**Background**

We inspect and clean storage tanks for water without draining them. Divers are slow and costly, so we need a tethered crawler that drives over the tank floor, inspects it and vacuums up the sediment. Our workshop has plain machine tools and a welding bench, and crews repair equipment beside the tank.

**Goals**

- Clean a strip at least 230 mm wide, drawing at least 1 L/s.
- Drive at 0.15 m/s or more, turn on the spot, and cross 10 mm plate laps forwards and in reverse.
- Light and film the floor ahead and the suction mouth.
- Read floor thickness across each pass and report the crawler's position. Allow 3 kg for sensors.
- Let a crew renew worn water seals with hand tools on site.

**Constraints**

- Volume: 12 crawlers a year.
- Cost: under €25,000 each in parts and labour, with under €2,000 of special tooling for the whole design.
- Access: a round manway, 610 mm clear, with the hose attached.
- Mass: at most 50 kg, for a two-person lift.
- Environment: 30 m of water, 0 to 60 °C, up to 50 mm of sludge.
- Hose and tether set: 100 m suction hose of 38 mm bore and 100 mm bend radius, with a 14 mm tether beside it. The roof pump gives 0.5 bar of suction.
- Supply: 300 V DC from our console, which has a latching stop button. The button must cut drive power.
- Recovery: a dead crawler is hauled back by the tether's strain line, working load 2200 N. The same line lowers it in.

## Design

## What the manway and the tether ask for

The crawler goes through the manway hanging nose down, so width and height are tight and length is not. I budget 38 kg, but load the structure for about 43 kg, or 425 N. The load cases are:

- the whole 425 N on one wheel or one skid toe as it lands
- 2200 N straight aft at the stern
- 3 bar outside every housing
- turning on the spot on dry plate, before the tank's water carries any weight

## Layout

| Choice | Taken | Alternative, and why it loses |
|---|---|---|
| Running gear | four 150 mm wheels, skid-steered | Tracks need idlers and a special belt; for 24 belts a year I avoid paying for a mould |
| Drive | one motor a side, chain to the front wheel | A motor per wheel adds two 1.76 kg motors with sealed pods; a chain and two sprockets weigh 0.63 kg a side |
| Motor position | lengthwise, through mitre gears | Two 173.5 mm motors end to end on one axle line need 347 mm; the rails are 272 mm apart |
| Suction head | floats on skids | A fixed mouth 318 mm ahead of the axle stands 10 × 318/348 = 9 mm higher off the plate once the front wheels are on a lap, and loses suction |
| Housings | round tubes | A flat 150 × 100 mm lid carries 0.3 × 15,000 = 4.5 kN; a 120 mm tube with a 4 mm wall sees only 0.3 × 60/4 = 4.5 MPa |

An open aluminium deck, 670 × 330 × 6 mm, ties two 10 mm rails together. It weighs about 3 kg; in stainless it would weigh nearly 9. Two lamp housings and the control housing stand forward, the power housing aft.

## Torque to turn and to climb

Turning on the spot drags every wheel sideways. With friction of 0.6 the wheels' resisting moment is at most 0.6 × 425 N × 0.174 m = 44 N·m. Over the 0.402 m track that is 110 N a side, or 8.3 N·m at the wheels. The 10 N·m gear motor gives 9.5 N·m after the mitre pair, and 13.5 at its peak. Climbing a 10 mm edge takes about 106 N × 37 mm = 4 N·m a wheel. At 23 rpm the crawler runs at 0.18 m/s.

Each axle has two 6004 bearings, so wheel loads bypass the reducer. The worst is the front outer bearing: 425 N × 109/32 = 1450 N, against a static rating of about 5 kN.

The 88-link chain sets the wheelbase at 348 mm. The front block slides 11 mm to tension it. Its lock screws are reached from between the rails with the wheel and guard in place. The guard's floor is open or drilled, so grit falls out.

## Keeping water out of the axles

Two lip seals rated for 5 bar stand on each axle with grease between them. The seal bore's lower edge is 57.5 mm above the floor, over the sludge. The lips run on a hardened sleeve, not on the axle. With that side's wheels, hubs and chain guard off, then chain, sprocket, its key and slinger, the sleeve draws out and the seals are picked from their cap while the axle stays in.

Housing caps have three O-rings and a nylon locking cord. Depth presses the caps home, so the cord only holds them against handling and inside pressure.

## A mouth that follows the floor

The hood hangs on two arms pivoted under the rails, free from −5 to +10 degrees. Rubber lips stand 5 mm off the floor in front and 3 mm behind. At 1.35 L/s the hose water moves at 1.19 m/s, and 0.027 × 100/0.038 × 1000 × 1.19²/2 gives 50 kPa, which is the pump's 0.5 bar. Under the lips the water then moves at about 0.6 m/s.

As the crawler tips onto its wheels, one toe may take 425 N at about 80 mm. In 28 × 5 mm strip that is 425 × 80/117 = 291 MPa. Annealed 316 would bend, so the skids are 301 spring strip, which yields above 500 MPa.

## Hauling from the stern

The swivel eye sits 67 mm above the deck. Bolted to the deck alone, its post would pry the front foot screw with 4.9 kN on a 6 mm plate. I run the post forward under the bridge, which holds its nose down with 2200 × 67/229 = 644 N.

## Materials and processes for twelve a year

| Pieces | Material | Process, and what it asks |
|---|---|---|
| Deck, rails, crossmembers | 6061 | laser, then mill and drill; flat outlines |
| Gear cases, front blocks | 6061 | mill; bearing bores open to one side |
| Tubes, caps, bezels, wheel centres | 6061 | turn, then mill or drill |
| Axles, hubs | 316 | turn; mill or broach keyways |
| Seal sleeves | 420 | turn, harden, grind |
| Hood | 316, 2 and 3 mm | laser, fold, weld |
| Skids | 301 | cut and bend strip |
| Treads | polyurethane | turn from cast tube, mill grooves, bond |
| Hose stand, top bracket, beacon guard | PA12 | print; the bracket's curved duct costs no tooling |
| Lips | NBR | cut; the front one also needs a 30 degree bend |

The tooling limit decides the treads: 48 a year do not pay for a mould. The drive cases and all housings but the power housing's tube are anodised, and two magnesium anodes protect the aluminium beside the stainless.

## Power, signals and bought parts

Motors, gears, chain, bearings, seals, cameras, connectors and the thickness array are bought. A 300 W converter makes 24 V; the two motors draw 2 × 2.2 × 24 = 106 W at rated load. The console's stop button opens a relay that feeds both motor bridges, and the dropped relay lays a braking resistor across their rail.

Leads end in wet-mate plugs. Inside the housings they have service loops, so a cap can be plugged before it is pressed home. Over the last 6 m, hose and tether have 0.8 m more length than the strain line, so neither pulls on the crawler.

## Order of assembly and service

1. Build each rail with its axle units and motor pod; vacuum-test pod and gear case together.
2. Join the sides with the dowelled rear crossmember, then the middle one and the apron. Fit and tension the chains.
3. Load the deck with lamps, control housing and bridge, then lower it onto two dowels.
4. Hang the head; add the power housing, hoses and wheels.

For service, each wheel comes off by itself. A motor pod drops out once the thickness array below it is unscrewed, and the right lamp lifts out after the control housing.

## Check against the brief

One change named below is not yet in the model: it still has the upper camera above the lamps.

- **Strip 230 mm:** met, 262 mm between the lips' ends.
- **Flow 1 L/s:** 1.35 L/s by calculation for the 100 m hose alone; to be tested with the head's ducts and sludge.
- **Speed and turning:** speed met by calculation, 0.18 m/s against 0.15. Turning on dry plate takes 8.3 of 9.5 N·m, or 8.7 with the full sensor allowance, before the drag of the head's skids and of four shaft seals a side. That drag must be worked out against the 0.8 N·m left, then tested.
- **Laps 10 mm:** met on torque, 4 of 9.5 N·m, and clearance; the skids' heels rise 16 mm and the thickness array hangs 14 mm up. Grip in sludge is to be tested.
- **Light and film:** missed in part. A camera in each lamp and one above them film the floor ahead, but the hood hides the mouth's front lip and the floor just in front of it. Before release the upper camera must move to the front of the hood and look down at the lip, with a small light beside it. The skids' toes land first and must shield both, so their place has to be worked out.
- **Thickness across each pass:** met by layout. Eight elements are spread evenly over the strip, 262/8 = 33 mm apart, and the outermost read 16 mm inside the lips' ends. Two groups of four, from 32 to 80 mm either side of the middle, would leave the centre and the edges to overlapping passes. Within such a group the elements would stand 16 mm apart; at 33 mm, a pit up to 20 mm wide can lie unseen between two 12 mm elements. The buyer has yet to say how small a pit must be found; under 20 mm it takes more elements, or a second pass 16 mm aside.
- **Position:** a beacon reports it; accuracy to be tested.
- **Sensors 3 kg:** met on mass and mounts. Those fitted weigh about 0.8 kg; the rest of the allowance would bring the crawler to about 46 kg. Four M5 threads round the deck's rear right window, 110 × 141 mm apart and clear of the clamps, take the remaining 2.2 kg. A load 70 mm high fits there under the stern post's arm, and reaches √(136² + 75²) = 155 mm from the middle of the manway's circle, where the body itself reaches 256.
- **Seal change on site:** met by layout; the sleeve is a 0.04 mm slip fit with a groove for a puller.
- **Manway 610 mm:** to be tested with a hoop. Hung plumb, the body fits a circle of 2 × √(225² + 123²) = 513 mm. It hangs about 8 degrees off; I estimate 526 mm, and 558 mm with the hose.
- **Mass 50 kg:** met on estimate. The budget is 38 kg, but the pieces add up nearer 43, or 46 with the full sensor allowance. That leaves about 4 kg, to be confirmed by weighing the first crawler.
- **30 m and 60 °C:** to be tested. I expect the LEDs to run about 33 K above the water. The converter puts 106 × 0.07/0.93 = 8 W into its tray for the motors alone, at their rated load; how hot it gets is still to be worked out.
- **Sludge 50 mm:** axle seals clear it; chain and array run in it, and their wear is to be tested.
- **Supply and stop:** met by circuit design; to be tested.
- **Haul 2200 N:** met by calculation, about 32 MPa in the stern post, where 6061-T6 yields at about 240; the eye is rated at 400 kg. Lowering takes about a fifth of that pull. A proof pull follows.
- **Cost and tooling:** not costed, so neither €25,000 nor €2,000 is shown. Quotes, workshop hours and a former for the front lip's bend must be added up first. Two motors instead of four, turned treads and a printed duct keep both down.

The weak spot is pull. Torque allows 2 × 9.5/0.075 = 253 N, but the housings and motor pods displace about 10 L, so grip under water is lower, at most 0.6 × (425 − 98) = 196 N. Whether it can drag the full hose must be worked out, and tried in a tank; if not, the hose needs floats.

design.py (build123d, millimetres) builds the pieces and their assembly, and ends with product, the parts list, where each made piece names the folder of its shop programs. Part 1 of 4:

FILE: design.py
"""Tethered crawler that inspects and vacuums the floor of a full tank. The head points to -x; the front axle lies at x = 0."""
import math
from collections import defaultdict

from build123d import *


PITCH = {3: 0.5, 4: 0.7, 5: 0.8, 6: 1, 8: 1.25, 10: 1.5}  # ISO metric coarse threads
CLEAR = {3: 3.4, 4: 4.5, 5: 5.5, 6: 6.6, 8: 9, 10: 11}  # ISO 273 clearance holes
X, Y, Z = Vector(1, 0, 0), Vector(0, 1, 0), Vector(0, 0, 1)
UP, DOWN = (Align.CENTER, Align.CENTER, Align.MIN), (Align.CENTER, Align.CENTER, Align.MAX)

# Chain: ISO 606, 06B-1
CHAIN_PITCH, CHAIN_LINKS, CHAIN_ROLLER, CHAIN_PIN, CHAIN_PLATE = 9.525, 88, 6.35, 3.28, 8.26
SPROCKET_TEETH, SPROCKET_OD, SPROCKET_T, SPROCKET_HUB, SPROCKET_L = 15, 49.7, 5.3, 34, 25
SPROCKET_R = CHAIN_PITCH / 2 / math.sin(math.pi / SPROCKET_TEETH)
WHEELBASE = (CHAIN_LINKS - SPROCKET_TEETH) / 2 * CHAIN_PITCH

# Frame
AXLE_Z = 75
DECK_X, DECK_HALF, DECK_TOP, DECK_T = (-165, 505), 165, 128, 6
DECK_UNDER = DECK_TOP - DECK_T
DECK_NOTCH, DECK_CABLE_HOLE, GROMMET_HOLE = (30, 56), (222, -8), 40
DECK_WINDOWS = [(365, 62, 136, 124), (396, -85, 92, 64), (170, 82, 144, 76), (126, -82, 56, 44)]  # drains: x, y, length, width
SENSOR_X, SENSOR_Y = (310, 420), (-10, 131)  # four threads round the rear right window, for sensors that are added later
RAIL_Y, RAIL_T = 136, 10  # inner face of a side rail
RAIL_MID = RAIL_Y + RAIL_T / 2
RAIL_NOSE_Z, RAIL_LOW_Z = 40, 30
RAIL_OUTLINE = [(-132, DECK_UNDER), (-132, 86), (-72, RAIL_NOSE_Z), (65, RAIL_NOSE_Z), (75, RAIL_LOW_Z), (460, RAIL_LOW_Z), (490, 100), (490, DECK_UNDER)]
RAIL_WINDOWS = [(62, 296, 40), (392, 432, 60)]  # from, to, height
APRON_X, APRON_LOW, APRON_SCREW_Z = -119, 60, (94, 112)
CROSS_X, CROSS_LOW, CROSS_SCREW_Z, CROSS_EDGE_Y, CROSS_DECK_Y = (152, 446), 32, (46, 105), 32, 36  # crossmembers
DECK_SCREW_X, CRADLE_SCREW_X = (-100, 5, 96, 235), (360, 432)
DOWEL_D, DOWEL_L, DOWEL_OUT, DECK_DOWEL_X, CROSS_DOWEL_Z = 4, 16, 5, (46, 396), (62, 90)  # ISO 2338 m6: they set the deck on the left rail, and square both rails to the rear crossmember
DOWEL_SLIP, DOWEL_SLOT = DOWEL_D + 0.03, 2  # the reamed hole that goes over a dowel; the deck's front one is drawn out along the rail
DECK_EARTH, FRONT_EARTH, OUTER_EARTH, END_EARTH, TRAY_EARTH = (272, -52), (28, -22), (-22, -44), (20, -26), (16, 6)  # earth screws on the deck, the rear housing's caps and its tray
EARTH_DEPTH, OUTER_EARTH_DEPTH = 5.5, 9.5  # the lugs that stand in the water are potted after the continuity test
ANODES, ANODE = [(270, 70), (474, 90)], (44, 13)  # sacrificial anodes on the deck: places; diameter, height
# The crawler is lowered and hauled back by one swivel eye at its stern. Hung there it tilts 8 degrees off plumb, and falls onto its wheels when its skids land.
# Hose and cuff then bend aft from the top bracket's spigot, and pass a 610 manway with it.
STAY_Y, STAY_T, STAY_H, STAY_LEG, STAY_KNEE, EYE_Z = 11, 20, 20, (465, 501), (190, 212), 195  # the knee's inner and outer height
STAY_FEET = [(STAY_LEG[0] + 8, STAY_Y), (STAY_LEG[1] - 8, STAY_Y)]

# Axles and drive. Their sizes along z count outward from the rail's inner face.
BLOCK_SCREW, BLOCK_HALF, BLOCK_REAR, BLOCK_NOSE, BLOCK_LUG = 28, 37, 38, 54, 18
TAKE_UP = (-10, 1)  # travel of the front block: 2.4% of chain wear, or two links taken out
SLIDE, SLIDE_MID = TAKE_UP[1] - TAKE_UP[0], sum(TAKE_UP) / 2
LOCK_SCREWS = [(a * 24, b * 29) for a in (-1, 1) for b in (-1, 1)]  # the front block's slots; their screws are worked from between the rails, with wheel and guard on
BEARING_D, BEARING_OD, BEARING_W = 20, 42, 12  # ISO 15, 6004
SEAL_D, SEAL_OD, SEAL_W = 25, 35, 7  # DIN 3760
SEAL_NOSE, SEAL_LEAD = 22.5, 20  # DIN 3760: the sleeve's lead-in, its diameter and angle
SLINGER_D, SLINGER_GAP, SLINGER_T, SLINGER_BOSS, SLINGER_FLOOR = 43, 0.5, 1.5, 31, 2  # a loose cup over the sleeve's end, which shuts a greased gap in front of the seals
SLEEVE_RING, PULLER_GROOVE = 7, (1.2, 2.15, 0.8)  # where the axle's O-ring groove starts; the sleeve's groove for a puller: from its end, width, depth
CAP_PILOT, CAP_FLANGE, CAP_FLANGE_T, CAP_D, CAP_L = 44, 56, 3, 50, 18
COLLAR_D, FRONT_BEARING_Z, REAR_BEARING_Z, END_PLAY = 26, -50, -99, 0.1
GEAR_MODULE, GEAR_TEETH, GEAR_FACE, GEAR_MOUNT, GEAR_TOE, GEAR_HUB = 1.5, 30, 9, 38, 18, 32  # mitre pair
GEAR_BACK_Z = -21
MOTOR_Z = GEAR_BACK_Z - GEAR_MOUNT  # the motor's axis crosses the axle here
CASE_FRONT, CASE_L, CASE_SCREW, CASE_BACK_R, CASE_FLANGE_T = 40, 106, 29, 30, 36
MOTOR_D, MOTOR_CAN_D, MOTOR_GEAR_L, MOTOR_CAN_L, MOTOR_ENCODER_L = 56, 52, 61.5, 92, 20
MOTOR_SHAFT, MOTOR_SHAFT_L, MOTOR_BOSS, MOTOR_PCD = 12, 32, 32, 44
MOTOR_SHOULDER = (15, 5)  # on the gear motor's shaft: diameter, height over the flange
PLATE_D, PLATE_T, PLATE_PILOT, PLATE_PILOT_L = 92, 8, 62, 6.5
POD_OD, POD_BORE, POD_SEAL, POD_THREAD, POD_L, POD_SPIGOT, POD_SEAL_L, POD_CAP_T = 72, 65, 67, 66, 200, 25, 14, 10
POD_RINGS = (3, 8.5)  # where the O-ring grooves start
POD_NUT_D, POD_NUT_LIP, POD_NUT_THREAD, POD_CAP_D, POD_CAP_RIM, POD_CAP_L, POD_VENT = 78, 3, 10, 70, 4, 16, (0, 21)  # the union nut lets the cap go in without turning
CHAIN_Z, AXLE_STEP_Z, AXLE_END_Z, AXLE_END_D = 19, 40.5, 87, 15
SPROCKET_Z = CHAIN_Z - SPROCKET_T / 2
HUB_Z = SPROCKET_Z + SPROCKET_L  # the axle's end bolt clamps hub, sprocket, slinger and sleeve against the outer bearing
SPROCKET_KEY, HUB_KEY, GEAR_KEY = (28, 6, 20, BEARING_D), (55, 5, 20, AXLE_END_D), (-31, 6, 14, BEARING_D)  # DIN 6885: middle, width, length, shaft; the hub's key ends short of the end bolt's hole
MOTOR_KEY = (20, 4, 20, MOTOR_SHAFT)
KEY_DEPTH, KEY_TOP = {4: 2.5, 5: 3, 6: 3.5}, {4: 7.8, 5: 9.8, 6: 12.8}
GUARD_R, GUARD_WALL, GUARD_H, GUARD_COVER, GUARD_WINDOW, GUARD_FRONT = 38, 8, 24, 3, 42, TAKE_UP[0]
GUARD_SCREW_X = (80, 183, 286)
GUARD_SCREWS = [(x, side * (GUARD_R - GUARD_WALL / 2)) for xs, side in ((GUARD_SCREW_X, 1), (GUARD_SCREW_X[::2], -1)) for x in xs]
GUARD_OPEN, GUARD_DRAIN, GUARD_DRAIN_X = GUARD_SCREW_X[2] - GUARD_SCREW_X[0] - 20, 9, (-4, 12, 28, 44, 60, 304, 320, 336)  # the floor is open under the lower run and drilled under the sprockets, so grit falls out
GUIDE, GUIDE_X, GUIDE_SCREW = (20, 32, 20), (46, 305), 8  # blocks between the chain's runs, which keep fingers from the sprockets
GUIDE_SCREWS = [(x, side * GUIDE_SCREW) for x in GUIDE_X for side in (-1, 1)]

# Wheels
WHEEL_D, WHEEL_Z, RIM_D, RIM_ID = 150, (41, 89), 134, 126
WEB_Z, BOSS_D, BOSS_Z, RIBS, RIB_T, RIB_TOP, RIB_BLEND = (60, 65), 43, 84, 6, 5, (80, 71), 3
HUB_PILOT, HUB_FLANGE, HUB_FLANGE_T, HUB_PCD, HUB_WASHER_T = 25, 46, 10, 34, 4
TREAD_GROOVES, TREAD_CUTTER, TREAD_GROOVE = 60, 4, 0.5  # round-bottomed grooves: number in a row, diameter, depth
TREAD_GLUE, TREAD_RIB = 0.05, 2  # the bond line, and the rib between the two rows of grooves

# Suction head
PIVOT, FLOAT = (-25, 20), (-5, 10)  # x and z of the pivot, and the head's range
BRACKET_T, BRACKET_CORNERS, BRACKET_SCREWS = 6, [(-116, 89, 7), (-74, 106, 9), (-70, 52, 9)], [(-99, 85), (-78, 96), (-76, 64)]
# At launch one toe may take the whole weight, 425 N: that is 290 MPa in its skid, which is spring strip, and 110 MPa in its arm, which is deepest at the stop.
ARM_T, ARM_H, ARM_TAIL, ARM_NOSE, ARM_SHOE = 12, 16, 58, -284, -256
ARM_NECK, ARM_BELLY, ARM_TIP, ARM_EYE = 13, -90, 8, 21  # the depth behind the shoe, where the full depth begins, the depth at the tail, the pivot's eye
ARM_OUT = RAIL_Y + RAIL_T - 1.2  # room for a bush's flange, and 0.2 of play
HOOD_FOOT, HOOD_LEAN, HOOD_L, HOOD_DEPTH, HOOD_MOUTH, HOOD_T, HOOD_END, HOOD_TOP_HALF, HOOD_BACK_LOW = (-318, 27), 52, 136, 32, 21, 2, 26, 24, 0
NECK_RISE, NECK_L, NECK_PILOT, NECK_THROAT, TOP_T = 29, 108, 30, 27, 3
NECK_TILT = math.radians(HOOD_LEAN - NECK_RISE)
CHEEK_T, CHEEK_SCREW_X = 6, (-266, -249)
CHEEK_OUTLINE = [(-322, 25), (-300, 10), (-240, 10), (-240, 30), (-274, 31), (-301, 53)]
SKID_W, SKID_T, SKID_Y, SKID_FLAT, SKID_SCREW_X = 28, 5, 146, (-285, -254), (-277, -263)  # both skids lie flat on the floor
SKID_TOE, SKID_HEEL = [(90, -26), 18, (40, -32), 24], [(40, 30), 5]  # bends (inner radius, angle) and straights
HEEL_TIP = 15  # the heel's outer half runs on beside the arm, and rises 16
LIP_HALF, LIP_S, LIP_T, LIP_STUD_S, LIP_STUD_U, LIP_TRAVEL = 131, (-12, 22), 3, 11, (-105, -35, 35, 105), 9
# The front lip hangs 5 over the floor and the rear one 3. At 0.5 bar the 100 m hose draws 1.35 L/s, which is 0.55 m/s under the lips.
FRONT_LIP_T, FRONT_LIP_FLAT, FRONT_LIP_BEND, FRONT_LIP_DROP, FRONT_LIP_EAR = 4, 24, (8, 30), 13, 3.5  # it lies in the hood's shadow
FRONT_LIP_CORNER = 8  # its upper corners are cut off, and clear the hood's side walls at the highest setting
HOSE_ID, HOSE_OD, DUCT_ID, DUCT_OD, SPIGOT_L = 38, 44, 33, 42, 22  # 1 1/2 inch suction hose
TAIL_AT, TAIL_WAY, TAIL_GRIP, TAIL_L = Vector(-35, -30, 238), Vector(0.87, -0.2, 0.45).normalized(), (3, 29), 62
DUCT_IN, DUCT_IN_WAY = Vector(224, -44, 299), Vector(0.74, 0.5, 0.45).normalized()  # the elbow in the top bracket keeps clear of the upper cap's plugs
DUCT_OUT, DUCT_OUT_WAY = Vector(234, 2, 331), Vector(-0.23, 0.96, 0.17).normalized()
WHITE_HOSE = [(60, -50, 284), (150, -66, 286)]
BARBS, BARB = (5, 12), (4, 0.8)  # grooves in the hose spigots, from the tip: width, depth
CUFF_AT, CUFF_D, CUFF_L = 100, 54, 110  # a soft sleeve round hose and tether, so far from the spigot's root. Nothing holds it, and it bends with the hose
UMBILICAL = [(160, 285, 377), (122, 368, 374), (90, 465, 353), (72, 570, 315), (66, 680, 262)]
UMBILICAL_ON = [(50, 850, 180), (15, 1100, 70), (-60, 1330, 23), (-330, 1560, 23)]

# Pressure housings: outside diameter, x from and to of the tube, y and z of the axis
TUBE_WALL = 4
LAMP_D, LAMP_X, LAMP_Y, LAMP_Z = 90, (-59, 153), 82, 179
UPPER_D, UPPER_X, UPPER_Y, UPPER_Z = 100, (-66, 187), 44, 281
REAR_D, REAR_X, REAR_Y, REAR_Z = 120, (296, 478), -85, 238
PLUG_L, PLUG_FLOOR, PLUG_WALL, PLUG_STEP, CORD_AT, CORD_D, PLUG_RINGS = 34, 11, 7, 4.5, 5, 2.5, (11, 18, 25)  # closures
CORD_SLOT, CORD_GROOVE = 3, (2.65, 1.3)  # the locking cord's way in, and each half of its groove
RELIEF, RELIEF_L, LEAD_IN = 0.8, 8, 2.2  # the mouth is wider than the O-rings, so they pass groove, slot and hole untouched
PRY_D, PRY_H = 16, 3  # two notches behind each flange, for levers
GROOVE = {1.5: (2.15, 1.2), 2: (2.65, 1.6), 3: (4, 2.4)}  # ISO 3601 O-ring grooves by cord: width, depth
PORT_D, VENT_D = 12, 10  # both threads have a pitch of 1
LAMP_CAP, LAMP_PORTS, LAMP_VENT = (94, 12), [(-15, 18), (-20, -13)], (20, 0)
UPPER_CAP, UPPER_DOME = (106, 12), (40, 24)
UPPER_PORT_R, UPPER_PORT_FIRST, UPPER_PORT_STEP, UPPER_RECESS = 33, 30, -60, 26  # four on a ring and one in the middle, with a finger's room round each plug; only the flat vent plug lies by the duct
*UPPER_RING, UPPER_VENT = [tuple(Vector(UPPER_PORT_R, 0).rotate(Axis.Z, UPPER_PORT_FIRST + k * UPPER_PORT_STEP))[:2] for k in range(5)]
UPPER_PORTS = [*UPPER_RING, (0, 0)]
REAR_CAP_D, REAR_CAP_T, REAR_END_L, REAR_END_WELL = 128, 10, 30, 108
REAR_FRONT_PORTS = [(-5, -36), (-34, -17), (-5, 0), (-27, 27)]
REAR_END_PORTS, REAR_VENT = [(-14, 28), (-18, -25)], (18, 30)
HEAD_D, HEAD_T, BEZEL_THREAD, NOSE_D, NOSE_Z, LED_WELL = 98, 17, 80, 65, 44, 54
BEZEL_D, BEZEL_L, BEZEL_STRAIGHT, BEZEL_FRONT, BEZEL_FLUTES, APERTURE = 94, 42, 12, 78, 16, 56
WINDOW_D, WINDOW_T, GASKET_T, GASKET_GAP = NOSE_D, 8, 2, 1.6  # the gaskets are squeezed 20%
LED_BOARD_D, LED_SCREWS, LED_WIRE, BOARD_T = 52, [(-18, 0), (18, 0)], (0, -18), 1.6
LED_BOARD_T = 0.8  # thin, and bedded on thermal paste: the LEDs' heat goes through it into the lamp head
HEAD_CAMERA_D = 13  # it looks out between the LEDs at the hood and the floor
DIMMER, DIMMER_Y, DIMMER_SCREW = (32, 16, 9), 15.5, 12.5
TRAY_L, TRAY_W, TRAY_T, TRAY_Z, TRAY_TAB, TRAY_SCREW, TRAY_MID = 142, 62, 3, -8, 16, (23, 7), 82
BRICK_HOLES = [(x * 53.35, y * 25.4) for x in (-1, 1) for y in (-1, 1)]  # full-brick converter pattern
BOARD, BRICK, STANDOFF_H = (116, 60), (117, 61, 13), 6
GAUGE, GAUGE_X, VIDEO, VIDEO_X, MODULE_SOCKET = (76, 42, 16), 54, (44, 42, 12), 119, (5, 7, 6)  # the modules under the upper tray
GAP_PAD, GAP_PAD_AT = (16, 34, STANDOFF_H), (33, 1)  # takes the motor bridges' heat to the tray
DRIVE_PLUGS = {"supply": (-22, -23), "stop": (34, -23), "left drive": (50, 10), "right drive": (50, -8), "encoders": (30, 24), "leak": (0, 24), "rear link": (-48, 2), "probe": (-32, 24)}  # on the boards
CONTROL_PLUGS = {"upper link": (48, 0), "lamps": (-48, 4), "module": (26, -24), "data": (41, -24), "leak": (26, 24), "beacon": (40, 24), "video": (-30, 24)}

# Clamps and stands
LUG_L, LUG_HALF, LUG_SCREW, SLIT = 15, 11, 9.5, 2  # pinch lugs
LAMP_CLAMP_D, LAMP_CLAMP_W, LAMP_CLAMP_X, LAMP_FOOT = 100, 32, (24, 57), 30
BAND_RING = 4  # a rubber ring on the tube in front of a band
UPPER_CLAMP_D, UPPER_CLAMP_W, UPPER_CLAMP_X, POST_OFFSET, POST_D, POST_AT = 120, 56, (-37, 121), -33, 16, (10, 46)
POST_SPIGOT = (10, 5)  # it stands in the deck with 0.1 of play
REAR_CLAMP_D, REAR_CLAMP_W, REAR_CLAMP_X, REAR_FOOT = 132, 20, (324, 448), 43
CRADLE_X, CRADLE_H, CRADLE_FLANGE, CRADLE_T, PROBE_BOLT_X = (287, 505), 50, 20, 4, 486
CRADLE_MID = sum(CRADLE_X) / 2
CRADLE_HOLE = RAIL_MID + REAR_Y - REAR_FOOT  # from the channel's back to its foot screws
SADDLE_X, SADDLE_W, SADDLE_SCREW, SADDLE_EAR = -30, 20, 49, 10
BRIDGE_X, BRIDGE_T, BRIDGE_TOP, BRIDGE_LEG = 262, 20, 342, 114
BRIDGE_HALF = [(62, BRIDGE_TOP), (125, 252), (125, DECK_TOP), (103, DECK_TOP), (103, 246), (62, 305)]  # the far leg mirrors the near one
BRIDGE_UNDER = BRIDGE_HALF[-1][1]
TOP_BOX, TOP_SCREW_Y, TOP_SLEEVE = ((228, 286), (-46, 58), (330, 364)), (-28, 40), (6.4, 11, 14)
TOP_ROUND, TOP_FALL, TOP_BAY, TOP_BAY_X = 14, 6, 5, 258  # the front blend, the rear bevel, and the bay round the outlet
TOP_RIBS, TOP_RIB_PITCH, TOP_RIB, TOP_END_RIB = 2, 16, (3, 1.5), (9, 9)  # they run up the bracket's front and over its top: width, height
BEACON_AT, BEACON_L, BEACON_D, BEACON_EAR, BEACON_EAR_T, GUARD_RIB_D, GUARD_NECK = (-28, 317), 190, 32, 30, 18, 52, 64
STAND_X, STAND_Y, STAND_TOP, STAND_SCREW_X = (-34, 18), -16, 233, (-24, 8)
FRONT_CAMERA_AT, FRONT_CAMERA_D, FRONT_CAMERA_L, FRONT_CAMERA_HOLES = (-6, -77), 28, 46, (6, 18)
SHELF_X, SHELF_W, SHELF_T, SHELF_R, SHELF_TOP, SHELF_Y, SHELF_FOOT_HOLE = 182, 28, 6, 9, 225, (-96, -33, -2), -11  # camera bracket
SIDE_CAMERA_Y, SIDE_CAMERA_D, SIDE_CAMERA_L, SIDE_CAMERA_YAW, SIDE_CAMERA_HOLE = -74, 36, 58, 25, 12
CLIP_AT = (114, -129)
FORK = Vector(172, -102, 330)  # where the tether parts into its three leads
DATA_LEAD, POWER_LEAD, STOP_LEAD = ((180, -126, 310), (200, -140, 204)), ((212, -126, 290), (262, -152, 205)), ((250, -142, 268), (292, -163, 215))
PROBE_AT, PROBE_RISE, PROBE_L, PROBE_SPACER = Vector(496, -160, 168), 42, 64, 24  # the spacer keeps it clear of the end cap's way out


def outline(points, plane=Plane.XY, radius=0):
    """A polygon as a sketch, with its corners rounded."""
    with BuildSketch(plane) as sketch:
        with BuildLine():
            Polyline(*points, close=True)
        make_face()
        if radius:
            fillet(sketch.vertices(), radius)
    return sketch.sketch


def section(points):
    """Half the section of a round piece, from (radius, z) points."""
    return outline(points, Plane.XZ)


def holes(points, normal, d, depth):
    """Holes from these points into a face that looks along the normal."""
    with Locations(*[Plane(tuple(p), z_dir=normal) for p in points]):
        Cylinder(d / 2, depth, align=DOWN, mode=Mode.SUBTRACT)


def tapped(points, normal, m, depth):
    """Blind threads, drilled three pitches deeper than they are tapped."""
    holes(points, normal, m, depth)
    holes(points, normal, round(m - PITCH[m], 1), depth + 3 * PITCH[m])


def dowel_holes(points, normal):
    """Blind reamed holes, a little deeper than their dowels go in."""
    holes(points, normal, DOWEL_D, DOWEL_L - DOWEL_OUT + 1.5)


def countersunk(points, normal, m, depth):
    """Holes for ISO 10642 screws."""
    holes(points, normal, CLEAR[m], depth)
    with Locations(*[Plane(tuple(p), z_dir=normal) for p in points]):
        Cone(0.5 * m, 1.12 * m, 0.62 * m, align=DOWN, mode=Mode.SUBTRACT)


def groove(d, start, cord, way=1, play=0.04):
    """The four corners of an O-ring groove in a plug for a bore d."""
    width, depth = GROOVE[cord]
    r = d / 2 - play
    return [(r, way * start), (d / 2 - depth, way * start), (d / 2 - depth, way * (start + width)), (r, way * (start + width))]


def barbs(tip, way=1):
    """The grooves that a hose is clamped into, on a spigot whose tip points along way, in the order of rising z."""
    r, (width, depth) = HOSE_ID / 2, BARB
    return [(a, tip - way * b) for at in BARBS for a, b in ((r, at), (r - depth, at), (r - depth, at + width), (r, at + width))][::-way]


def circle_points(pcd, count, z=0, start=45):
    return [Vector(pcd / 2, 0, z).rotate(Axis.Z, start + k * 360 / count) for k in range(count)]


def square_points(half, x=0, z=0):
    return [(x + a * half, b * half, z) for a in (-1, 1) for b in (-1, 1)]


def on_rail(points, z=0):
    """Points given by x and height, in a side rail's own coordinates."""
    return [(x, high - AXLE_Z, z) for x, high in points]


def stop_x(angle):
    """The stop screw whose head the arm meets at this angle."""
    a, room = math.radians(abs(angle)), RAIL_NOSE_Z - 5 - PIVOT[1]
    return PIVOT[0] - math.copysign((room - ARM_H / 2 / math.cos(a)) / math.tan(a) - 3.8, angle)


# ---------------------------------------------------------------- frame

def deck_holes():
    """The deck's holes by kind, as x and y."""
    rails = [(x, side * RAIL_MID) for x in DECK_SCREW_X for side in (-1, 1)] + [(x, RAIL_MID) for x in CRADLE_SCREW_X]
    return {
        "sunk": rails + [(CROSS_X[1], side * CROSS_DECK_Y) for side in (-1, 1)],
        "dowels": [(x, -RAIL_MID) for x in DECK_DOWEL_X],
        "cradle": [(x, -RAIL_MID) for x in CRADLE_SCREW_X],
        "cradle far": [(x, REAR_Y + REAR_FOOT + CRADLE_HOLE) for x in CRADLE_SCREW_X],
        "lamps": [(x + LAMP_CLAMP_W / 2, side * LAMP_Y + a * LAMP_FOOT) for side in (-1, 1) for x in LAMP_CLAMP_X for a in (-1, 1)],
        "saddles": [(SADDLE_X + SADDLE_W / 2, side * LAMP_Y + a * SADDLE_SCREW) for side in (-1, 1) for a in (-1, 1)],
        "posts": [(x + at, UPPER_Y + POST_OFFSET) for x in UPPER_CLAMP_X for at in POST_AT],
        "stand": [(x, STAND_Y) for x in STAND_SCREW_X],
        "shelf": [(SHELF_X + a * SHELF_W / 4, SHELF_FOOT_HOLE) for a in (-1, 1)],
        "sensors": [(x, y) for x in SENSOR_X for y in SENSOR_Y],
        "bridge": [(BRIDGE_X + BRIDGE_T / 2, side * BRIDGE_LEG) for side in (-1, 1)]}


def make_deck():
    at = deck_holes()
    top = lambda points: [(x, y, DECK_T) for x, y in points]
    with BuildPart() as deck:
        with BuildSketch():
            with Locations((sum(DECK_X) / 2, 0)):
                RectangleRounded(DECK_X[1] - DECK_X[0], 2 * DECK_HALF, 2)
            with Locations((DECK_X[0], 0)):
                RectangleRounded(2 * DECK_NOTCH[0], DECK_NOTCH[1], 12, mode=Mode.SUBTRACT)  # the neck dips in here
            with Locations(DECK_CABLE_HOLE):
                Circle(GROMMET_HOLE / 2, mode=Mode.SUBTRACT)  # the leads of the motors and the thickness array
            for x, y, length, width in DECK_WINDOWS:
                with Locations((x, y)):
                    RectangleRounded(length, width, 12, mode=Mode.SUBTRACT)
            with Locations(at["dowels"][0]):
                SlotCenterToCenter(DOWEL_SLOT, DOWEL_SLIP, mode=Mode.SUBTRACT)
        extrude(amount=DECK_T)
        countersunk(top(at["sunk"]), Z, 5, DECK_T)
        holes(top(at["cradle"] + at["lamps"] + at["stand"]), Z, CLEAR[5], DECK_T)
        holes(top([CLIP_AT]), Z, CLEAR[6], DECK_T)
        holes(top(at["posts"]), Z, POST_SPIGOT[0], DECK_T)
        holes(top(at["dowels"][1:]), Z, DOWEL_SLIP, DECK_T)
        holes(top(at["bridge"] + STAY_FEET), Z, CLEAR[8], DECK_T)
        holes(top(at["cradle far"] + at["saddles"] + at["shelf"] + at["sensors"]), Z, 5, DECK_T)  # tapped M5
        holes(top([DECK_EARTH, *ANODES]), Z, 4, DECK_T)  # tapped M4
    return deck.part


CROSS_SCREWS = [(APRON_X, z) for z in APRON_SCREW_Z] + [(x, z) for x in CROSS_X for z in CROSS_SCREW_Z]
COUNTERBORE = (9.5, 5.5)  # for ISO 4762 M5


def side_rail():
    """What both rails have, drawn as the left one."""
    fixed = on_rail(CROSS_SCREWS, RAIL_T) + square_points(BLOCK_SCREW, WHEELBASE, RAIL_T)
    with BuildPart() as rail:
        extrude(outline(on_rail(RAIL_OUTLINE), radius=3), RAIL_T, dir=Z)
        with BuildSketch():
            for start, end, height in RAIL_WINDOWS:
                with Locations(((start + end) / 2, 0)):
                    RectangleRounded(end - start, height, 10)
            with Locations((WHEELBASE, 0)):
                Circle(CAP_PILOT / 2)
            with Locations((SLIDE_MID, 0)):
                SlotCenterToCenter(SLIDE, CAP_PILOT + 0.1)
        extrude(amount=RAIL_T, mode=Mode.SUBTRACT)
        holes(fixed, Z, CLEAR[5], RAIL_T)
        holes(fixed, Z, *COUNTERBORE)
        holes([(SLIDE_MID + x, y, RAIL_T) for x, y in LOCK_SCREWS], Z, 5, RAIL_T)  # tapped M5
        holes([(x, y, RAIL_T) for x, y in GUARD_SCREWS + GUIDE_SCREWS], Z, 4, RAIL_T)  # tapped M4
        holes(on_rail(BRACKET_SCREWS, RAIL_T), Z, 6, RAIL_T)  # tapped M6
        holes(on_rail([(CROSS_X[1], z) for z in CROSS_DOWEL_Z], RAIL_T), Z, DOWEL_SLIP, RAIL_T)
        tapped(on_rail([(x, DECK_UNDER) for x in DECK_SCREW_X + CRADLE_SCREW_X], RAIL_T / 2), Y, 5, 12)
        tapped(on_rail([(stop_x(a), RAIL_NOSE_Z) for a in FLOAT], RAIL_T / 2), -Y, 5, 12)
    return rail.part


def make_left_rail():
    plain = side_rail()
    with BuildPart() as rail:
        add(plain)
        dowel_holes(on_rail([(x, DECK_UNDER) for x in DECK_DOWEL_X], RAIL_T / 2), Y)
    return rail.part


def make_right_rail():
    plain = side_rail()
    with BuildPart() as rail:
        add(plain)
        mirror(about=Plane.XZ, mode=Mode.REPLACE)
    return rail.part


def end_threads(heights):
    for side in (-1, 1):
        tapped([(side * RAIL_Y, z - AXLE_Z, RAIL_T / 2) for z in heights], side * X, 5, 13.5)


TENSION_Z = -28  # the tension screw, inward of the rail


def make_apron():
    with BuildPart() as apron:
        extrude(outline(on_rail([(-RAIL_Y, APRON_LOW), (RAIL_Y, APRON_LOW), (RAIL_Y, DECK_UNDER), (-RAIL_Y, DECK_UNDER)])), RAIL_T, dir=Z)
        holes([(side * (RAIL_Y + TENSION_Z), 0, RAIL_T) for side in (-1, 1)], Z, CLEAR[6], RAIL_T)
        end_threads(APRON_SCREW_Z)
    return apron.part


def crossmember(edge, normal, y):
    """A plate between the rails, with milled ends, and two threads in its upper or lower edge."""
    extrude(outline(on_rail([(-RAIL_Y, CROSS_LOW), (RAIL_Y, CROSS_LOW), (RAIL_Y, DECK_UNDER), (-RAIL_Y, DECK_UNDER)])), RAIL_T, dir=Z)
    end_threads(CROSS_SCREW_Z)
    tapped(on_rail([(-y, edge), (y, edge)], RAIL_T / 2), normal, 5, 12)


def make_middle_crossmember():
    with BuildPart() as member:
        crossmember(CROSS_LOW, -Y, CROSS_EDGE_Y)
        with BuildSketch():
            with Locations(*[(side * (RAIL_Y + MOTOR_Z), -POD_OD / 2) for side in (-1, 1)]):
                SlotCenterToCenter(POD_OD, POD_OD + 2, rotation=90)  # open below, so that a motor pod comes out by itself
            Circle(GROMMET_HOLE / 2)
        extrude(amount=RAIL_T, mode=Mode.SUBTRACT)
    return member.part


def make_rear_crossmember():
    with BuildPart() as member:
        crossmember(DECK_UNDER, Y, CROSS_DECK_Y)
        for side in (-1, 1):
            dowel_holes(on_rail([(side * RAIL_Y, z) for z in CROSS_DOWEL_Z], RAIL_T / 2), side * X)
        with BuildSketch(), GridLocations(80, 0, 3, 1):
            RectangleRounded(68, 56, 10)  # sludge passes here
        extrude(amount=RAIL_T, mode=Mode.SUBTRACT)
    return member.part


def rounded_triangle(corners):
    """The sketch that spans three circles (x, y, radius), given clockwise."""
    with BuildSketch() as sketch:
        touch = []
        for (ax, ay, ar), (bx, by, br) in zip(corners, corners[1:] + corners[:1]):
            a = math.atan2(by - ay, bx - ax) + math.acos((ar - br) / math.hypot(bx - ax, by - ay))
            touch.append(((ax + ar * math.cos(a), ay + ar * math.sin(a)), (bx + br * math.cos(a), by + br * math.sin(a))))
        with BuildLine():
            for k, (start, end) in enumerate(touch):
                Line(start, end)
                RadiusArc(end, touch[(k + 1) % 3][0], corners[(k + 1) % 3][2])
        make_face()
    return sketch.sketch


def make_pivot_bracket():
    low = Vector(*BRACKET_CORNERS[2][:2]) + Vector(2, 2)
    with BuildPart() as bracket:
        extrude(rounded_triangle(BRACKET_CORNERS), BRACKET_T, dir=Z)
        with BuildSketch():
            SlotCenterPoint((low + Vector(*PIVOT)) / 2, PIVOT, 18)  # the leg to the pivot
        extrude(amount=BRACKET_T)
        holes([(*p, BRACKET_T) for p in BRACKET_SCREWS], Z, CLEAR[6], BRACKET_T)
        holes([(*PIVOT, BRACKET_T)], Z, 6, BRACKET_T)  # tapped M6
    return bracket.part


def make_bracket_plate():
    with BuildPart() as plate:
        extrude(rounded_triangle([(*p, 9) for p in BRACKET_SCREWS]), HOOD_T, dir=Z)
        holes([(*p, HOOD_T) for p in BRACKET_SCREWS], Z, CLEAR[6], HOOD_T)
    return plate.part


# ---------------------------------------------------------------- drive

def cap_seat(bearing_z, waist):
    """The bore of an axle block: the cap's seat, the waist, and the seat of the inner bearing."""
    floor, seat, deep = bearing_z - END_PLAY, bearing_z + BEARING_W, CAP_L + 1
    points = [(0, 0), (CAP_FLANGE / 2 + 0.25, 0), (CAP_FLANGE / 2 + 0.25, -CAP_FLANGE_T), (CAP_D / 2 + 0.8, -CAP_FLANGE_T), (CAP_D / 2, -CAP_FLANGE_T - 0.8)]
    points += [(CAP_D / 2, seat)] if waist == CAP_D else [(CAP_D / 2, -deep), (waist / 2, -deep), (waist / 2, seat)]
    revolve(section(points + [(BEARING_OD / 2, seat), (BEARING_OD / 2, floor), (18, floor), (18, floor - 1.5), (0, floor - 1.5)]), Axis.Z, mode=Mode.SUBTRACT)


FRONT_BLOCK_L, FRONT_FLANGE_T, FRONT_BOSS_D = 61, 15, 56


def make_front_block():
    with BuildPart() as block:
        with BuildSketch() as plan:
            RectangleRounded(2 * BLOCK_REAR, 2 * BLOCK_HALF, 8)
            Rectangle(BLOCK_NOSE, BLOCK_LUG, align=(Align.MAX, Align.CENTER))
            fillet([v for v in plan.vertices() if v.X > -BLOCK_NOSE + 1 and abs(v.Y) < BLOCK_LUG], 9)
            with Locations(*LOCK_SCREWS):
                SlotCenterToCenter(SLIDE, CLEAR[5], mode=Mode.SUBTRACT)
        extrude(amount=-FRONT_FLANGE_T)
        with BuildSketch() as boss:
            Circle(FRONT_BOSS_D / 2)
            Rectangle(BLOCK_NOSE, BLOCK_LUG, align=(Align.MAX, Align.CENTER))  # takes the tension screw
            fillet([v for v in boss.vertices() if -FRONT_BOSS_D / 2 < v.X < -20], 9)
        extrude(amount=-FRONT_BLOCK_L)
        cap_seat(FRONT_BEARING_Z, BEARING_OD + 2)
        tapped([(-BLOCK_NOSE, 0, TENSION_Z)], -X, 6, 22)
        holes([(0, 0, -FRONT_BLOCK_L)], -Z, VENT_D, FRONT_BLOCK_L + FRONT_BEARING_Z)  # tapped, for the vacuum test of the seals
    return block.part


def make_gear_case():
    mouth = (-CASE_FRONT, 0, MOTOR_Z)
    with BuildPart() as case:
        with BuildSketch() as plan:
            with Locations(((BLOCK_REAR - CASE_FRONT) / 2, 0)):
                Rectangle(BLOCK_REAR + CASE_FRONT, 2 * BLOCK_HALF)
            fillet(plan.vertices().group_by(Axis.X)[-1], 8)
            fillet(plan.vertices().group_by(Axis.X)[0], 2)
        extrude(amount=-CASE_FLANGE_T)
        with BuildSketch() as body:
            with BuildLine():
                Polyline((0, -CASE_BACK_R), (-CASE_FRONT / 2, -BLOCK_HALF), (-CASE_FRONT, -BLOCK_HALF), (-CASE_FRONT, BLOCK_HALF), (-CASE_FRONT / 2, BLOCK_HALF), (0, CASE_BACK_R))
                ThreePointArc((0, CASE_BACK_R), (CASE_BACK_R, 0), (0, -CASE_BACK_R))
            make_face()
            fillet(body.vertices().group_by(Axis.X)[0], 2)
            fillet(body.vertices().filter_by_position(Axis.X, -1, 1), 12)
        extrude(amount=-CASE_L, dir=Z)
        cap_seat(REAR_BEARING_Z, CAP_D)
        tapped(square_points(BLOCK_SCREW), Z, 5, 13.5)
        holes([mouth], -X, PLATE_PILOT, PLATE_PILOT_L + 0.5)
        holes([mouth], -X, CAP_D - 1, CASE_FRONT)  # the pinion's way in
        with Locations(Plane(mouth, z_dir=-X)):
            Cone(PLATE_PILOT / 2, PLATE_PILOT / 2 + 0.8, 0.8, align=DOWN, mode=Mode.SUBTRACT)
        tapped([(-CASE_FRONT, a, MOTOR_Z + b) for a, b, _ in square_points(CASE_SCREW)], -X, 5, 14)
    return case.part


CAP_RING = 6  # where the cap's O-ring groove starts
SEAL_Z, SEAL_SHOULDER = RAIL_T - 2 * SEAL_W, 29  # the water presses the seals against this shoulder


def make_bearing_cap():
    r, pilot, seat = CAP_D / 2 - 0.04, CAP_PILOT / 2 - 0.02, BEARING_W - CAP_L
    outside = [(pilot - 0.5, RAIL_T), (pilot, RAIL_T - 0.5), (pilot, 0), (CAP_FLANGE / 2, 0), (CAP_FLANGE / 2, -CAP_FLANGE_T), (r, -CAP_FLANGE_T), *groove(CAP_D, CAP_RING, 2, -1), (r, 1 - CAP_L), (r - 0.5, -CAP_L)]
    inside = [(BEARING_OD / 2 + 0.5, -CAP_L), (BEARING_OD / 2, 0.5 - CAP_L), (BEARING_OD / 2, seat), (18, seat), (18, seat + 0.5), (SEAL_SHOULDER / 2, seat + 0.5)]
    inside += [(SEAL_SHOULDER / 2, SEAL_Z), (SEAL_OD / 2, SEAL_Z), (SEAL_OD / 2, RAIL_T - 1), (SEAL_OD / 2 + 0.4, RAIL_T)]
    with BuildPart() as cap:
        revolve(section(outside + inside), Axis.Z)
    return cap.part


def keyway(middle, width, length, shaft):
    with BuildSketch(Plane((shaft / 2 - KEY_DEPTH[width], 0, middle), x_dir=Z, z_dir=X)) as slot:
        SlotOverall(length, width)
    extrude(slot.sketch, width, mode=Mode.SUBTRACT)


def axle_end():
    """The profile that all axles share, from the collar outward: bearing seat, seal and sprocket land, hub seat."""
    seat, land, end = BEARING_D / 2 + 0.005, BEARING_D / 2 - 0.01, AXLE_END_D / 2 - 0.01
    ring = groove(BEARING_D, SLEEVE_RING, 1.5, play=0.01)
    return [(COLLAR_D / 2, -CAP_L), (seat, -CAP_L), (seat, BEARING_W - CAP_L), (land, BEARING_W - CAP_L + 1), *ring, (land, AXLE_STEP_Z - 1.5), (land - 0.5, AXLE_STEP_Z), (end, AXLE_STEP_Z), (end, AXLE_END_Z - 0.5), (end - 0.5, AXLE_END_Z), (0, AXLE_END_Z)]


def make_front_axle():
    r, z = BEARING_D / 2 + 0.005, FRONT_BEARING_Z
    with BuildPart() as axle:
        revolve(section([(0, z), (r - 0.5, z), (r, z + 0.5), (r, z + BEARING_W), (COLLAR_D / 2, z + BEARING_W), *axle_end()]), Axis.Z)
        keyway(*SPROCKET_KEY)
        keyway(*HUB_KEY)
        tapped([(0, 0, AXLE_END_Z)], Z, 8, 18)
    return axle.part


def make_rear_axle():
    r, z = BEARING_D / 2 - 0.01, REAR_BEARING_Z
    with BuildPart() as axle:
        revolve(section([(0, z), (r - 0.5, z), (r, z + 0.5), (r, GEAR_BACK_Z), (COLLAR_D / 2, GEAR_BACK_Z), *axle_end()]), Axis.Z)
        for key in (GEAR_KEY, SPROCKET_KEY, HUB_KEY):
            keyway(*key)
        tapped([(0, 0, AXLE_END_Z)], Z, 8, 18)
    return axle.part


def sleeve(outer, inner, length, edge=0.4):
    a, b = outer / 2, inner / 2
    return section([(b + edge, 0), (a - edge, 0), (a, edge), (a, length - edge), (a - edge, length), (b + edge, length), (b, length - edge), (b, edge)])


def make_axle_spacer():
    with BuildPart() as spacer:
        revolve(sleeve(COLLAR_D, BEARING_D + 0.2, MOTOR_Z + GEAR_TOE - REAR_BEARING_Z - BEARING_W), Axis.Z)
    return spacer.part


SLEEVE_Z, SLEEVE_BORE, SLINGER_Z = (BEARING_W - CAP_L, SPROCKET_Z - SLINGER_FLOOR), BEARING_D + 0.02, RAIL_T + SLINGER_GAP
SLEEVE_LEAD = (SEAL_D - SEAL_NOSE) / 2 / math.tan(math.radians(SEAL_LEAD))
PINION_SPACER_D = 20


def make_seal_sleeve():
    """The hard track of the seals, a slip fit over the axle's O-ring. Once it is drawn off, the seals are picked out of the cap in place."""
    (start, end), r, bore, (lip, width, depth) = SLEEVE_Z, SEAL_D / 2, SLEEVE_BORE / 2, PULLER_GROOVE
    puller = [(r, end - lip - width), (r - depth, end - lip - width), (r - depth, end - lip), (r, end - lip)]
    with BuildPart() as part:
        revolve(section([(bore, start + 1.2), (bore + 0.4, start), (SEAL_NOSE / 2, start), (r, start + SLEEVE_LEAD), *puller, (r, end - 0.3), (r - 0.3, end), (bore, end)]), Axis.Z)
    return part.part


def make_slinger():
    r, boss, cup, bore, back = SLINGER_D / 2, SLINGER_BOSS / 2, SEAL_D / 2 + 0.1, BEARING_D / 2 + 0.05, SLINGER_Z + SLINGER_T
    with BuildPart() as slinger:
        revolve(section([(cup, SLINGER_Z + 0.4), (cup + 0.4, SLINGER_Z), (r, SLINGER_Z), (r, back), (boss, back), (boss, SPROCKET_Z - 0.4), (boss - 0.4, SPROCKET_Z), (bore, SPROCKET_Z), (bore, SLEEVE_Z[1]), (cup, SLEEVE_Z[1])]), Axis.Z)
    return slinger.part


def make_pinion_spacer():
    """It takes the pinion's thrust to the shaft's shoulder, and is faced to suit the backlash."""
    with BuildPart() as spacer:
        revolve(sleeve(PINION_SPACER_D, MOTOR_SHAFT + 0.2, PLATE_T + CASE_FRONT - GEAR_MOUNT - MOTOR_SHOULDER[1], 0.3), Axis.Z)
    return spacer.part


def pod_spigot(z):
    """The sealed and threaded spigot that a pod's tube screws onto, from its shoulder at z to the bottom of its bore."""
    r, thread, bore = POD_SEAL / 2 - 0.04, POD_THREAD / 2, MOTOR_D / 2 + 0.5
    points = [(r, 0), *[p for at in POD_RINGS for p in groove(POD_SEAL, at, 2)], (r, POD_SEAL_L), (thread - 0.8, POD_SEAL_L), (thread - 0.8, POD_SEAL_L + 2.65), (thread, POD_SEAL_L + 2.65)]
    points += [(thread, POD_SPIGOT - 0.8), (thread - 0.8, POD_SPIGOT), (bore + 0.5, POD_SPIGOT), (bore, POD_SPIGOT - 0.5), (bore, 0)]
    return [(a, z + b) for a, b in points]


PLATE_RING = 1.7  # where the motor plate's O-ring groove starts
PLATE_DRAIN, PLATE_DRAINS, PLATE_DRAIN_PCD = 4.5, 4, 52  # they open past the gearbox's rim, so the gear case shares the pod's vacuum test and drains to its leak probe


def make_motor_plate():
    r, flange, boss = PLATE_PILOT / 2 - 0.04, PLATE_D / 2, MOTOR_BOSS / 2 + 0.025
    pilot = [(boss, PLATE_T), (boss, 0), (27, 0), (27, -PLATE_PILOT_L), (r - 0.5, -PLATE_PILOT_L), (r, 1 - PLATE_PILOT_L), *groove(PLATE_PILOT, PLATE_RING, 2, -1)[::-1], (r, 0)]
    with BuildPart() as plate:
        revolve(section(pilot + [(flange - 0.5, 0), (flange, 0.5), (flange, PLATE_T - 0.5), (flange - 0.5, PLATE_T), *pod_spigot(PLATE_T)]), Axis.Z)
        holes(circle_points(MOTOR_PCD, 4, PLATE_T) + square_points(CASE_SCREW, z=PLATE_T), Z, CLEAR[5], PLATE_T)
        with PolarLocations(PLATE_DRAIN_PCD / 2, PLATE_DRAINS):
            Cylinder(PLATE_DRAIN / 2, PLATE_T, align=UP, mode=Mode.SUBTRACT)
            Cone(0, PLATE_DRAIN / 2, 0.3 * PLATE_DRAIN, align=DOWN, mode=Mode.SUBTRACT)  # the drill's point, at the root of the pilot
    return plate.part


POD_THREAD_Z, POD_NUT_Z = (POD_SEAL_L + 1, POD_SPIGOT + 2.5), (POD_L, POD_L - POD_NUT_THREAD - 2)  # the tube's inner and outer thread


def make_pod_tube():
    mouth = [(POD_OD / 2, 0.4), (POD_OD / 2 - 0.4, 0), (POD_SEAL / 2 + 0.5, 0), (POD_SEAL / 2, 1.5), (POD_SEAL / 2, POD_THREAD_Z[0]), (POD_THREAD / 2, POD_THREAD_Z[0]), (POD_THREAD / 2, POD_THREAD_Z[1]), (POD_BORE / 2, POD_THREAD_Z[1])]
    cap_end = [(POD_BORE / 2, POD_CAP_L + 1), (POD_SEAL / 2, POD_CAP_L + 1), (POD_SEAL / 2, 1.5), (POD_SEAL / 2 + 0.5, 0), (POD_OD / 2 - 0.7, 0), (POD_OD / 2, 0.7)]
    with BuildPart() as tube:
        revolve(section(mouth + [(r, POD_L - z) for r, z in cap_end]), Axis.Z)
    return tube.part


def ports(points, d, face, through):
    """Threaded ports for connectors and vent plugs; the wires go on through the tap's hole."""
    holes([(*p, face) for p in points], Z, d, 12)
    holes([(*p, face) for p in points], Z, d - 1, through)

def make_pod_cap():
    r, rim, boss, room = POD_SEAL / 2 - 0.04, POD_CAP_D / 2, POD_SEAL / 2 - 2, MOTOR_D / 2 + 0.5
    outside = [(0, POD_CAP_T), (boss - 1, POD_CAP_T), (boss, POD_CAP_T - 1), (boss, POD_CAP_RIM), (rim, POD_CAP_RIM), (rim, 0), (r, 0)]
    plug = [*[p for at in POD_RINGS for p in groove(POD_SEAL, at, 2, -1)], (r, 1.5 - POD_CAP_L), (r - 0.5, -POD_CAP_L), (room + 0.5, -POD_CAP_L), (room, 0.5 - POD_CAP_L), (room, 0), (0, 0)]
    with BuildPart() as cap:
        revolve(section(outside + plug), Axis.Z)
        ports([(0, 0)], PORT_D, POD_CAP_T, POD_CAP_T)
        ports([POD_VENT], VENT_D, POD_CAP_T, POD_CAP_T)  # the vacuum test of pod and gear case; a hand pump here pushes the cap out
    return cap.part


POD_NUT_HOLES, POD_NUT_HOLE = 6, 3.2


def make_pod_nut():
    r, thread, lip, top = POD_NUT_D / 2, POD_OD / 2, POD_SEAL / 2 - 1.7, POD_CAP_RIM + POD_NUT_LIP
    with BuildPart() as nut:
        revolve(section([(thread + 0.3, -POD_NUT_THREAD), (r - 0.5, -POD_NUT_THREAD), (r, 0.5 - POD_NUT_THREAD), (r, top - 0.5), (r - 0.5, top), (lip, top), (lip, POD_CAP_RIM),
                         (thread + 0.2, POD_CAP_RIM), (thread + 0.2, 0), (thread, 0), (thread, 0.3 - POD_NUT_THREAD)]), Axis.Z)
        for p in circle_points(POD_NUT_D, POD_NUT_HOLES, POD_CAP_RIM / 2, 30):
            holes([p], Vector(p.X, p.Y), POD_NUT_HOLE, r - thread + 0.5)  # for a hook spanner
    return nut.part


def make_chain_guard():
    span, middle = WHEELBASE - GUARD_FRONT, ((WHEELBASE + GUARD_FRONT) / 2, 0)
    with BuildPart() as guard:
        with BuildSketch(), Locations(middle):
            SlotCenterToCenter(span, 2 * GUARD_R)
            SlotCenterToCenter(span, GUARD_WINDOW, mode=Mode.SUBTRACT)
        extrude(amount=GUARD_H)
        with BuildSketch(), Locations(middle):
            SlotCenterToCenter(span, 2 * (GUARD_R - GUARD_WALL))  # the chain's room
        extrude(amount=GUARD_H - GUARD_COVER, mode=Mode.SUBTRACT)
        with Locations((GUARD_SCREW_X[1], -GUARD_R)):
            Box(GUARD_OPEN, 3 * GUARD_WALL, GUARD_H - GUARD_COVER, align=UP, mode=Mode.SUBTRACT)
        holes([(x, -GUARD_R, (GUARD_H - GUARD_COVER) / 2) for x in GUARD_DRAIN_X], -Y, GUARD_DRAIN, GUARD_WALL)
        holes([(x, y, GUARD_H) for x, y in GUARD_SCREWS], Z, CLEAR[4], GUARD_H)
    return guard.part


def make_right_chain_guard():
    left = make_chain_guard()
    with BuildPart() as guard:
        add(left)
        mirror(about=Plane.XZ, mode=Mode.REPLACE)
    return guard.part


def make_chain_guide():
    length, height, t = GUIDE
    with BuildPart() as guide:
        with BuildSketch():
            RectangleRounded(length, height, 4)
        extrude(amount=t)
        holes([(0, side * GUIDE_SCREW, t) for side in (-1, 1)], Z, CLEAR[4], t)
    return guide.part


def make_hub():
    r, bore, back, end = HUB_PILOT / 2 - 0.015, AXLE_END_D / 2, WEB_Z[0] - HUB_FLANGE_T, WHEEL_Z[1]
    seat = SPROCKET_HUB / 2 - 2  # it bears on the sprocket, outside its keyway
    flange = [(seat, back), (HUB_FLANGE / 2 - 0.5, back), (HUB_FLANGE / 2, back + 0.5), (HUB_FLANGE / 2, WEB_Z[0] - 0.5), (HUB_FLANGE / 2 - 0.5, WEB_Z[0]), (r, WEB_Z[0])]
    with BuildPart() as hub:
        revolve(section([(bore, HUB_Z + 0.5), (bore + 0.5, HUB_Z), (seat, HUB_Z), *flange, (r, end - 0.5), (r - 0.5, end), (bore, end)]), Axis.Z)
        with Locations((0, 0, HUB_Z)):
            Box(KEY_TOP[HUB_KEY[1]], HUB_KEY[1], end - HUB_Z, align=(Align.MIN, Align.CENTER, Align.MIN), mode=Mode.SUBTRACT)
        holes(circle_points(HUB_PCD, 4, WEB_Z[0]), Z, 4, HUB_FLANGE_T)  # tapped M4
    return hub.part


def make_hub_washer():
    with BuildPart() as washer:
        revolve(sleeve(HUB_PILOT, CLEAR[8], HUB_WASHER_T), Axis.Z)
    return washer.part


def make_wheel():
    (inner, outer), rim, well, bore, boss = WHEEL_Z, RIM_D / 2, RIM_ID / 2, HUB_PILOT / 2, BOSS_D / 2
    with BuildPart() as wheel:
        revolve(section([(bore, WEB_Z[0] + 0.6), (bore + 0.6, WEB_Z[0]), (well, WEB_Z[0]), (well, inner + 1), (well + 1, inner), (rim, inner), (rim, outer), (well + 1, outer), (well, outer - 1), (well, BOSS_Z), (bore, BOSS_Z)]), Axis.Z)
        with BuildSketch(Plane.XZ) as dish:  # the ribs fall from the boss to the rim
            Polygon((boss, BOSS_Z), (boss, RIB_TOP[0]), (well, RIB_TOP[1]), (well, BOSS_Z), align=None)
            fillet(dish.vertices().sort_by(Axis.Y)[:2], RIB_BLEND)
        revolve(axis=Axis.Z, mode=Mode.SUBTRACT)
        with BuildSketch(Plane.XY.offset(WEB_Z[1])) as pockets:
            Circle(well)
            Circle(boss, mode=Mode.SUBTRACT)
            with PolarLocations(well / 2, RIBS):
                Rectangle(well + 2, RIB_T, mode=Mode.SUBTRACT)
            fillet(pockets.vertices(), 4.5)
        extrude(amount=BOSS_Z - WEB_Z[1], mode=Mode.SUBTRACT)
        holes(circle_points(HUB_PCD, 4, BOSS_Z), Z, CLEAR[4], BOSS_Z - WEB_Z[0])
    return wheel.part


def make_tread():
    """A ring of cast polyurethane, bonded to the rim."""
    half, r, bore = (WHEEL_Z[1] - WHEEL_Z[0]) / 2, WHEEL_D / 2, RIM_D / 2 + TREAD_GLUE
    with BuildPart() as tread:
        revolve(section([(bore, -half), (r - 2.5, -half), (r, 2.5 - half), (r, half - 2.5), (r - 2.5, half), (bore, half)]), Axis.Z)
        for way in (-1, 1):  # two rows of cross grooves, staggered
            with BuildSketch(Plane.XY.offset(way * TREAD_RIB / 2)):
                with PolarLocations(r + TREAD_CUTTER / 2 - TREAD_GROOVE, TREAD_GROOVES, 90 / TREAD_GROOVES * (2 + way)):
                    Circle(TREAD_CUTTER / 2)
            extrude(amount=way * half, mode=Mode.SUBTRACT)
    return tread.part


# ---------------------------------------------------------------- suction head
# The hood's sheets lie in its front face: x across, y up the slope, z out of the front.

HOOD_HALF = ARM_OUT
HOOD_CORNER = Vector(HOOD_HALF, HOOD_END)
HOOD_EDGE = (Vector(HOOD_TOP_HALF, HOOD_L) - HOOD_CORNER).normalized()  # along a side wall
HOOD_OUT = Vector(HOOD_EDGE.Y, -HOOD_EDGE.X)  # square to it
HOOD_BEND = 2 * HOOD_T  # outer radius of the folds


def hood_top(depth):
    """How far up the slope the top plate lies, at this depth behind the front."""
    return HOOD_L - depth * math.tan(NECK_TILT)


HOOD_TAPER = math.atan((HOOD_DEPTH - HOOD_MOUTH) / hood_top(HOOD_DEPTH))  # the back closes in toward the mouth
HOOD_END_DEPTH = HOOD_MOUTH + HOOD_END * math.tan(HOOD_TAPER)


def hood_wall(depth):
    """A side wall's length at this depth."""
    return (hood_top(depth) - HOOD_END) / HOOD_EDGE.Y


def hood_panel(inset, low, high):
    """The right half of a panel that ends so far inside the side wall."""
    start = HOOD_CORNER - HOOD_OUT * inset
    corner, top = start + HOOD_EDGE * ((HOOD_HALF - start.X) / HOOD_EDGE.X), start + HOOD_EDGE * ((high - start.Y) / HOOD_EDGE.Y)
    return [(HOOD_HALF, low), (corner.X, corner.Y), (top.X, top.Y)]


def both_sides(half):
    return half + [(-x, y) for x, y in half[::-1]]


def make_hood_front():
    start = HOOD_CORNER - HOOD_OUT * HOOD_BEND
    with BuildPart() as wall:
        with BuildSketch(Plane(start - Z * HOOD_BEND, x_dir=HOOD_OUT, z_dir=-HOOD_EDGE)):
            Circle(HOOD_BEND)
            Circle(HOOD_BEND - HOOD_T, mode=Mode.SUBTRACT)
            Rectangle(HOOD_BEND, HOOD_BEND, align=Align.MIN, mode=Mode.INTERSECT)
        extrude(amount=-hood_wall(HOOD_BEND))
        flange = [(0, -HOOD_BEND), (0, -HOOD_END_DEPTH), (hood_wall(HOOD_DEPTH), -HOOD_DEPTH), (hood_wall(HOOD_BEND), -HOOD_BEND)]
        extrude(outline(flange, Plane(HOOD_CORNER, x_dir=HOOD_EDGE, z_dir=HOOD_OUT)), HOOD_T, dir=-HOOD_OUT)
    with BuildPart() as front:  # the reliefs at the folds' ends are welded shut
        add(wall.part)
        mirror(about=Plane.YZ)
        extrude(outline(both_sides(hood_panel(HOOD_BEND, 0, hood_top(HOOD_T)))), HOOD_T, dir=-Z)
    return front.part


def make_hood_back():
    with BuildPart() as back:
        half = [(x, y / math.cos(HOOD_TAPER) - HOOD_T * math.tan(HOOD_TAPER) * (0 < k)) for k, (x, y) in enumerate(hood_panel(HOOD_T, HOOD_BACK_LOW, hood_top(HOOD_DEPTH)))]
        extrude(outline(both_sides(half)), HOOD_T, dir=Z)
        holes([(u, LIP_STUD_S, HOOD_T) for u in LIP_STUD_U], Z, 4, HOOD_T)  # clinch studs
    return back.part


def make_hood_top():
    half = HOOD_DEPTH / 2 / math.cos(NECK_TILT) + 2
    wide = hood_panel(0, 0, hood_top(HOOD_DEPTH))[2][0] + 1
    with BuildPart() as top:
        extrude(outline(both_sides([(wide, -half), (HOOD_TOP_HALF, half)]), radius=2), TOP_T, dir=Z)
        holes([(0, 0, TOP_T)], Z, NECK_PILOT, TOP_T)
    return top.part


def make_neck():
    r, bore, pilot, throat = HOSE_ID / 2, DUCT_ID / 2, NECK_PILOT / 2 - 0.1, NECK_THROAT / 2
    with BuildPart() as neck:
        revolve(section([(throat, -TOP_T), (pilot, -TOP_T), (pilot, 0), (pilot + 1.5, 0), (r, 30), *barbs(NECK_L), (r, NECK_L - 2), (r - 1, NECK_L), (bore, NECK_L), (bore, 32), (throat, 0)]), Axis.Z)
    return neck.part


def make_corner_doubler():
    top = HOOD_CORNER + HOOD_EDGE * 20
    with BuildPart() as doubler:
        extrude(outline([(HOOD_HALF - 30, 0), (HOOD_HALF, 0), (HOOD_HALF, HOOD_END), (top.X, top.Y), (HOOD_HALF - 28, 18)], radius=1.5), HOOD_T, dir=Z)
    return doubler.part


def make_cheek():
    with BuildPart() as cheek:
        extrude(outline(CHEEK_OUTLINE, radius=3), CHEEK_T, dir=Z)
        with BuildSketch(), Locations(*[(x, PIVOT[1]) for x in CHEEK_SCREW_X]):
            SlotCenterToCenter(4, CLEAR[6], rotation=90)  # sets the hood's height
        extrude(amount=CHEEK_T, mode=Mode.SUBTRACT)
    return cheek.part


def make_arm():
    top, low = PIVOT[1] + ARM_H / 2, PIVOT[1] - ARM_H / 2
    with BuildPart() as arm:
        under = [(ARM_NOSE, SKID_T), (ARM_SHOE, SKID_T), (ARM_SHOE + 10, top - ARM_NECK), (ARM_BELLY, low), (PIVOT[0], low), (ARM_TAIL, top - ARM_TIP)]
        extrude(outline(under + [(ARM_TAIL, top), (ARM_NOSE + 11, top), (ARM_NOSE, low + 2)], radius=1.5), ARM_T, dir=Z)
        with Locations(PIVOT):
            Cylinder(ARM_EYE / 2, ARM_T, align=UP)  # the eye
        holes([(*PIVOT, ARM_T)], Z, 10, ARM_T)
        holes([(x, PIVOT[1], ARM_T) for x in CHEEK_SCREW_X], Z, 6, ARM_T)  # tapped M6
        tapped([(x, SKID_T, ARM_T / 2) for x in SKID_SCREW_X], -Y, 4, 7.5)
    return arm.part
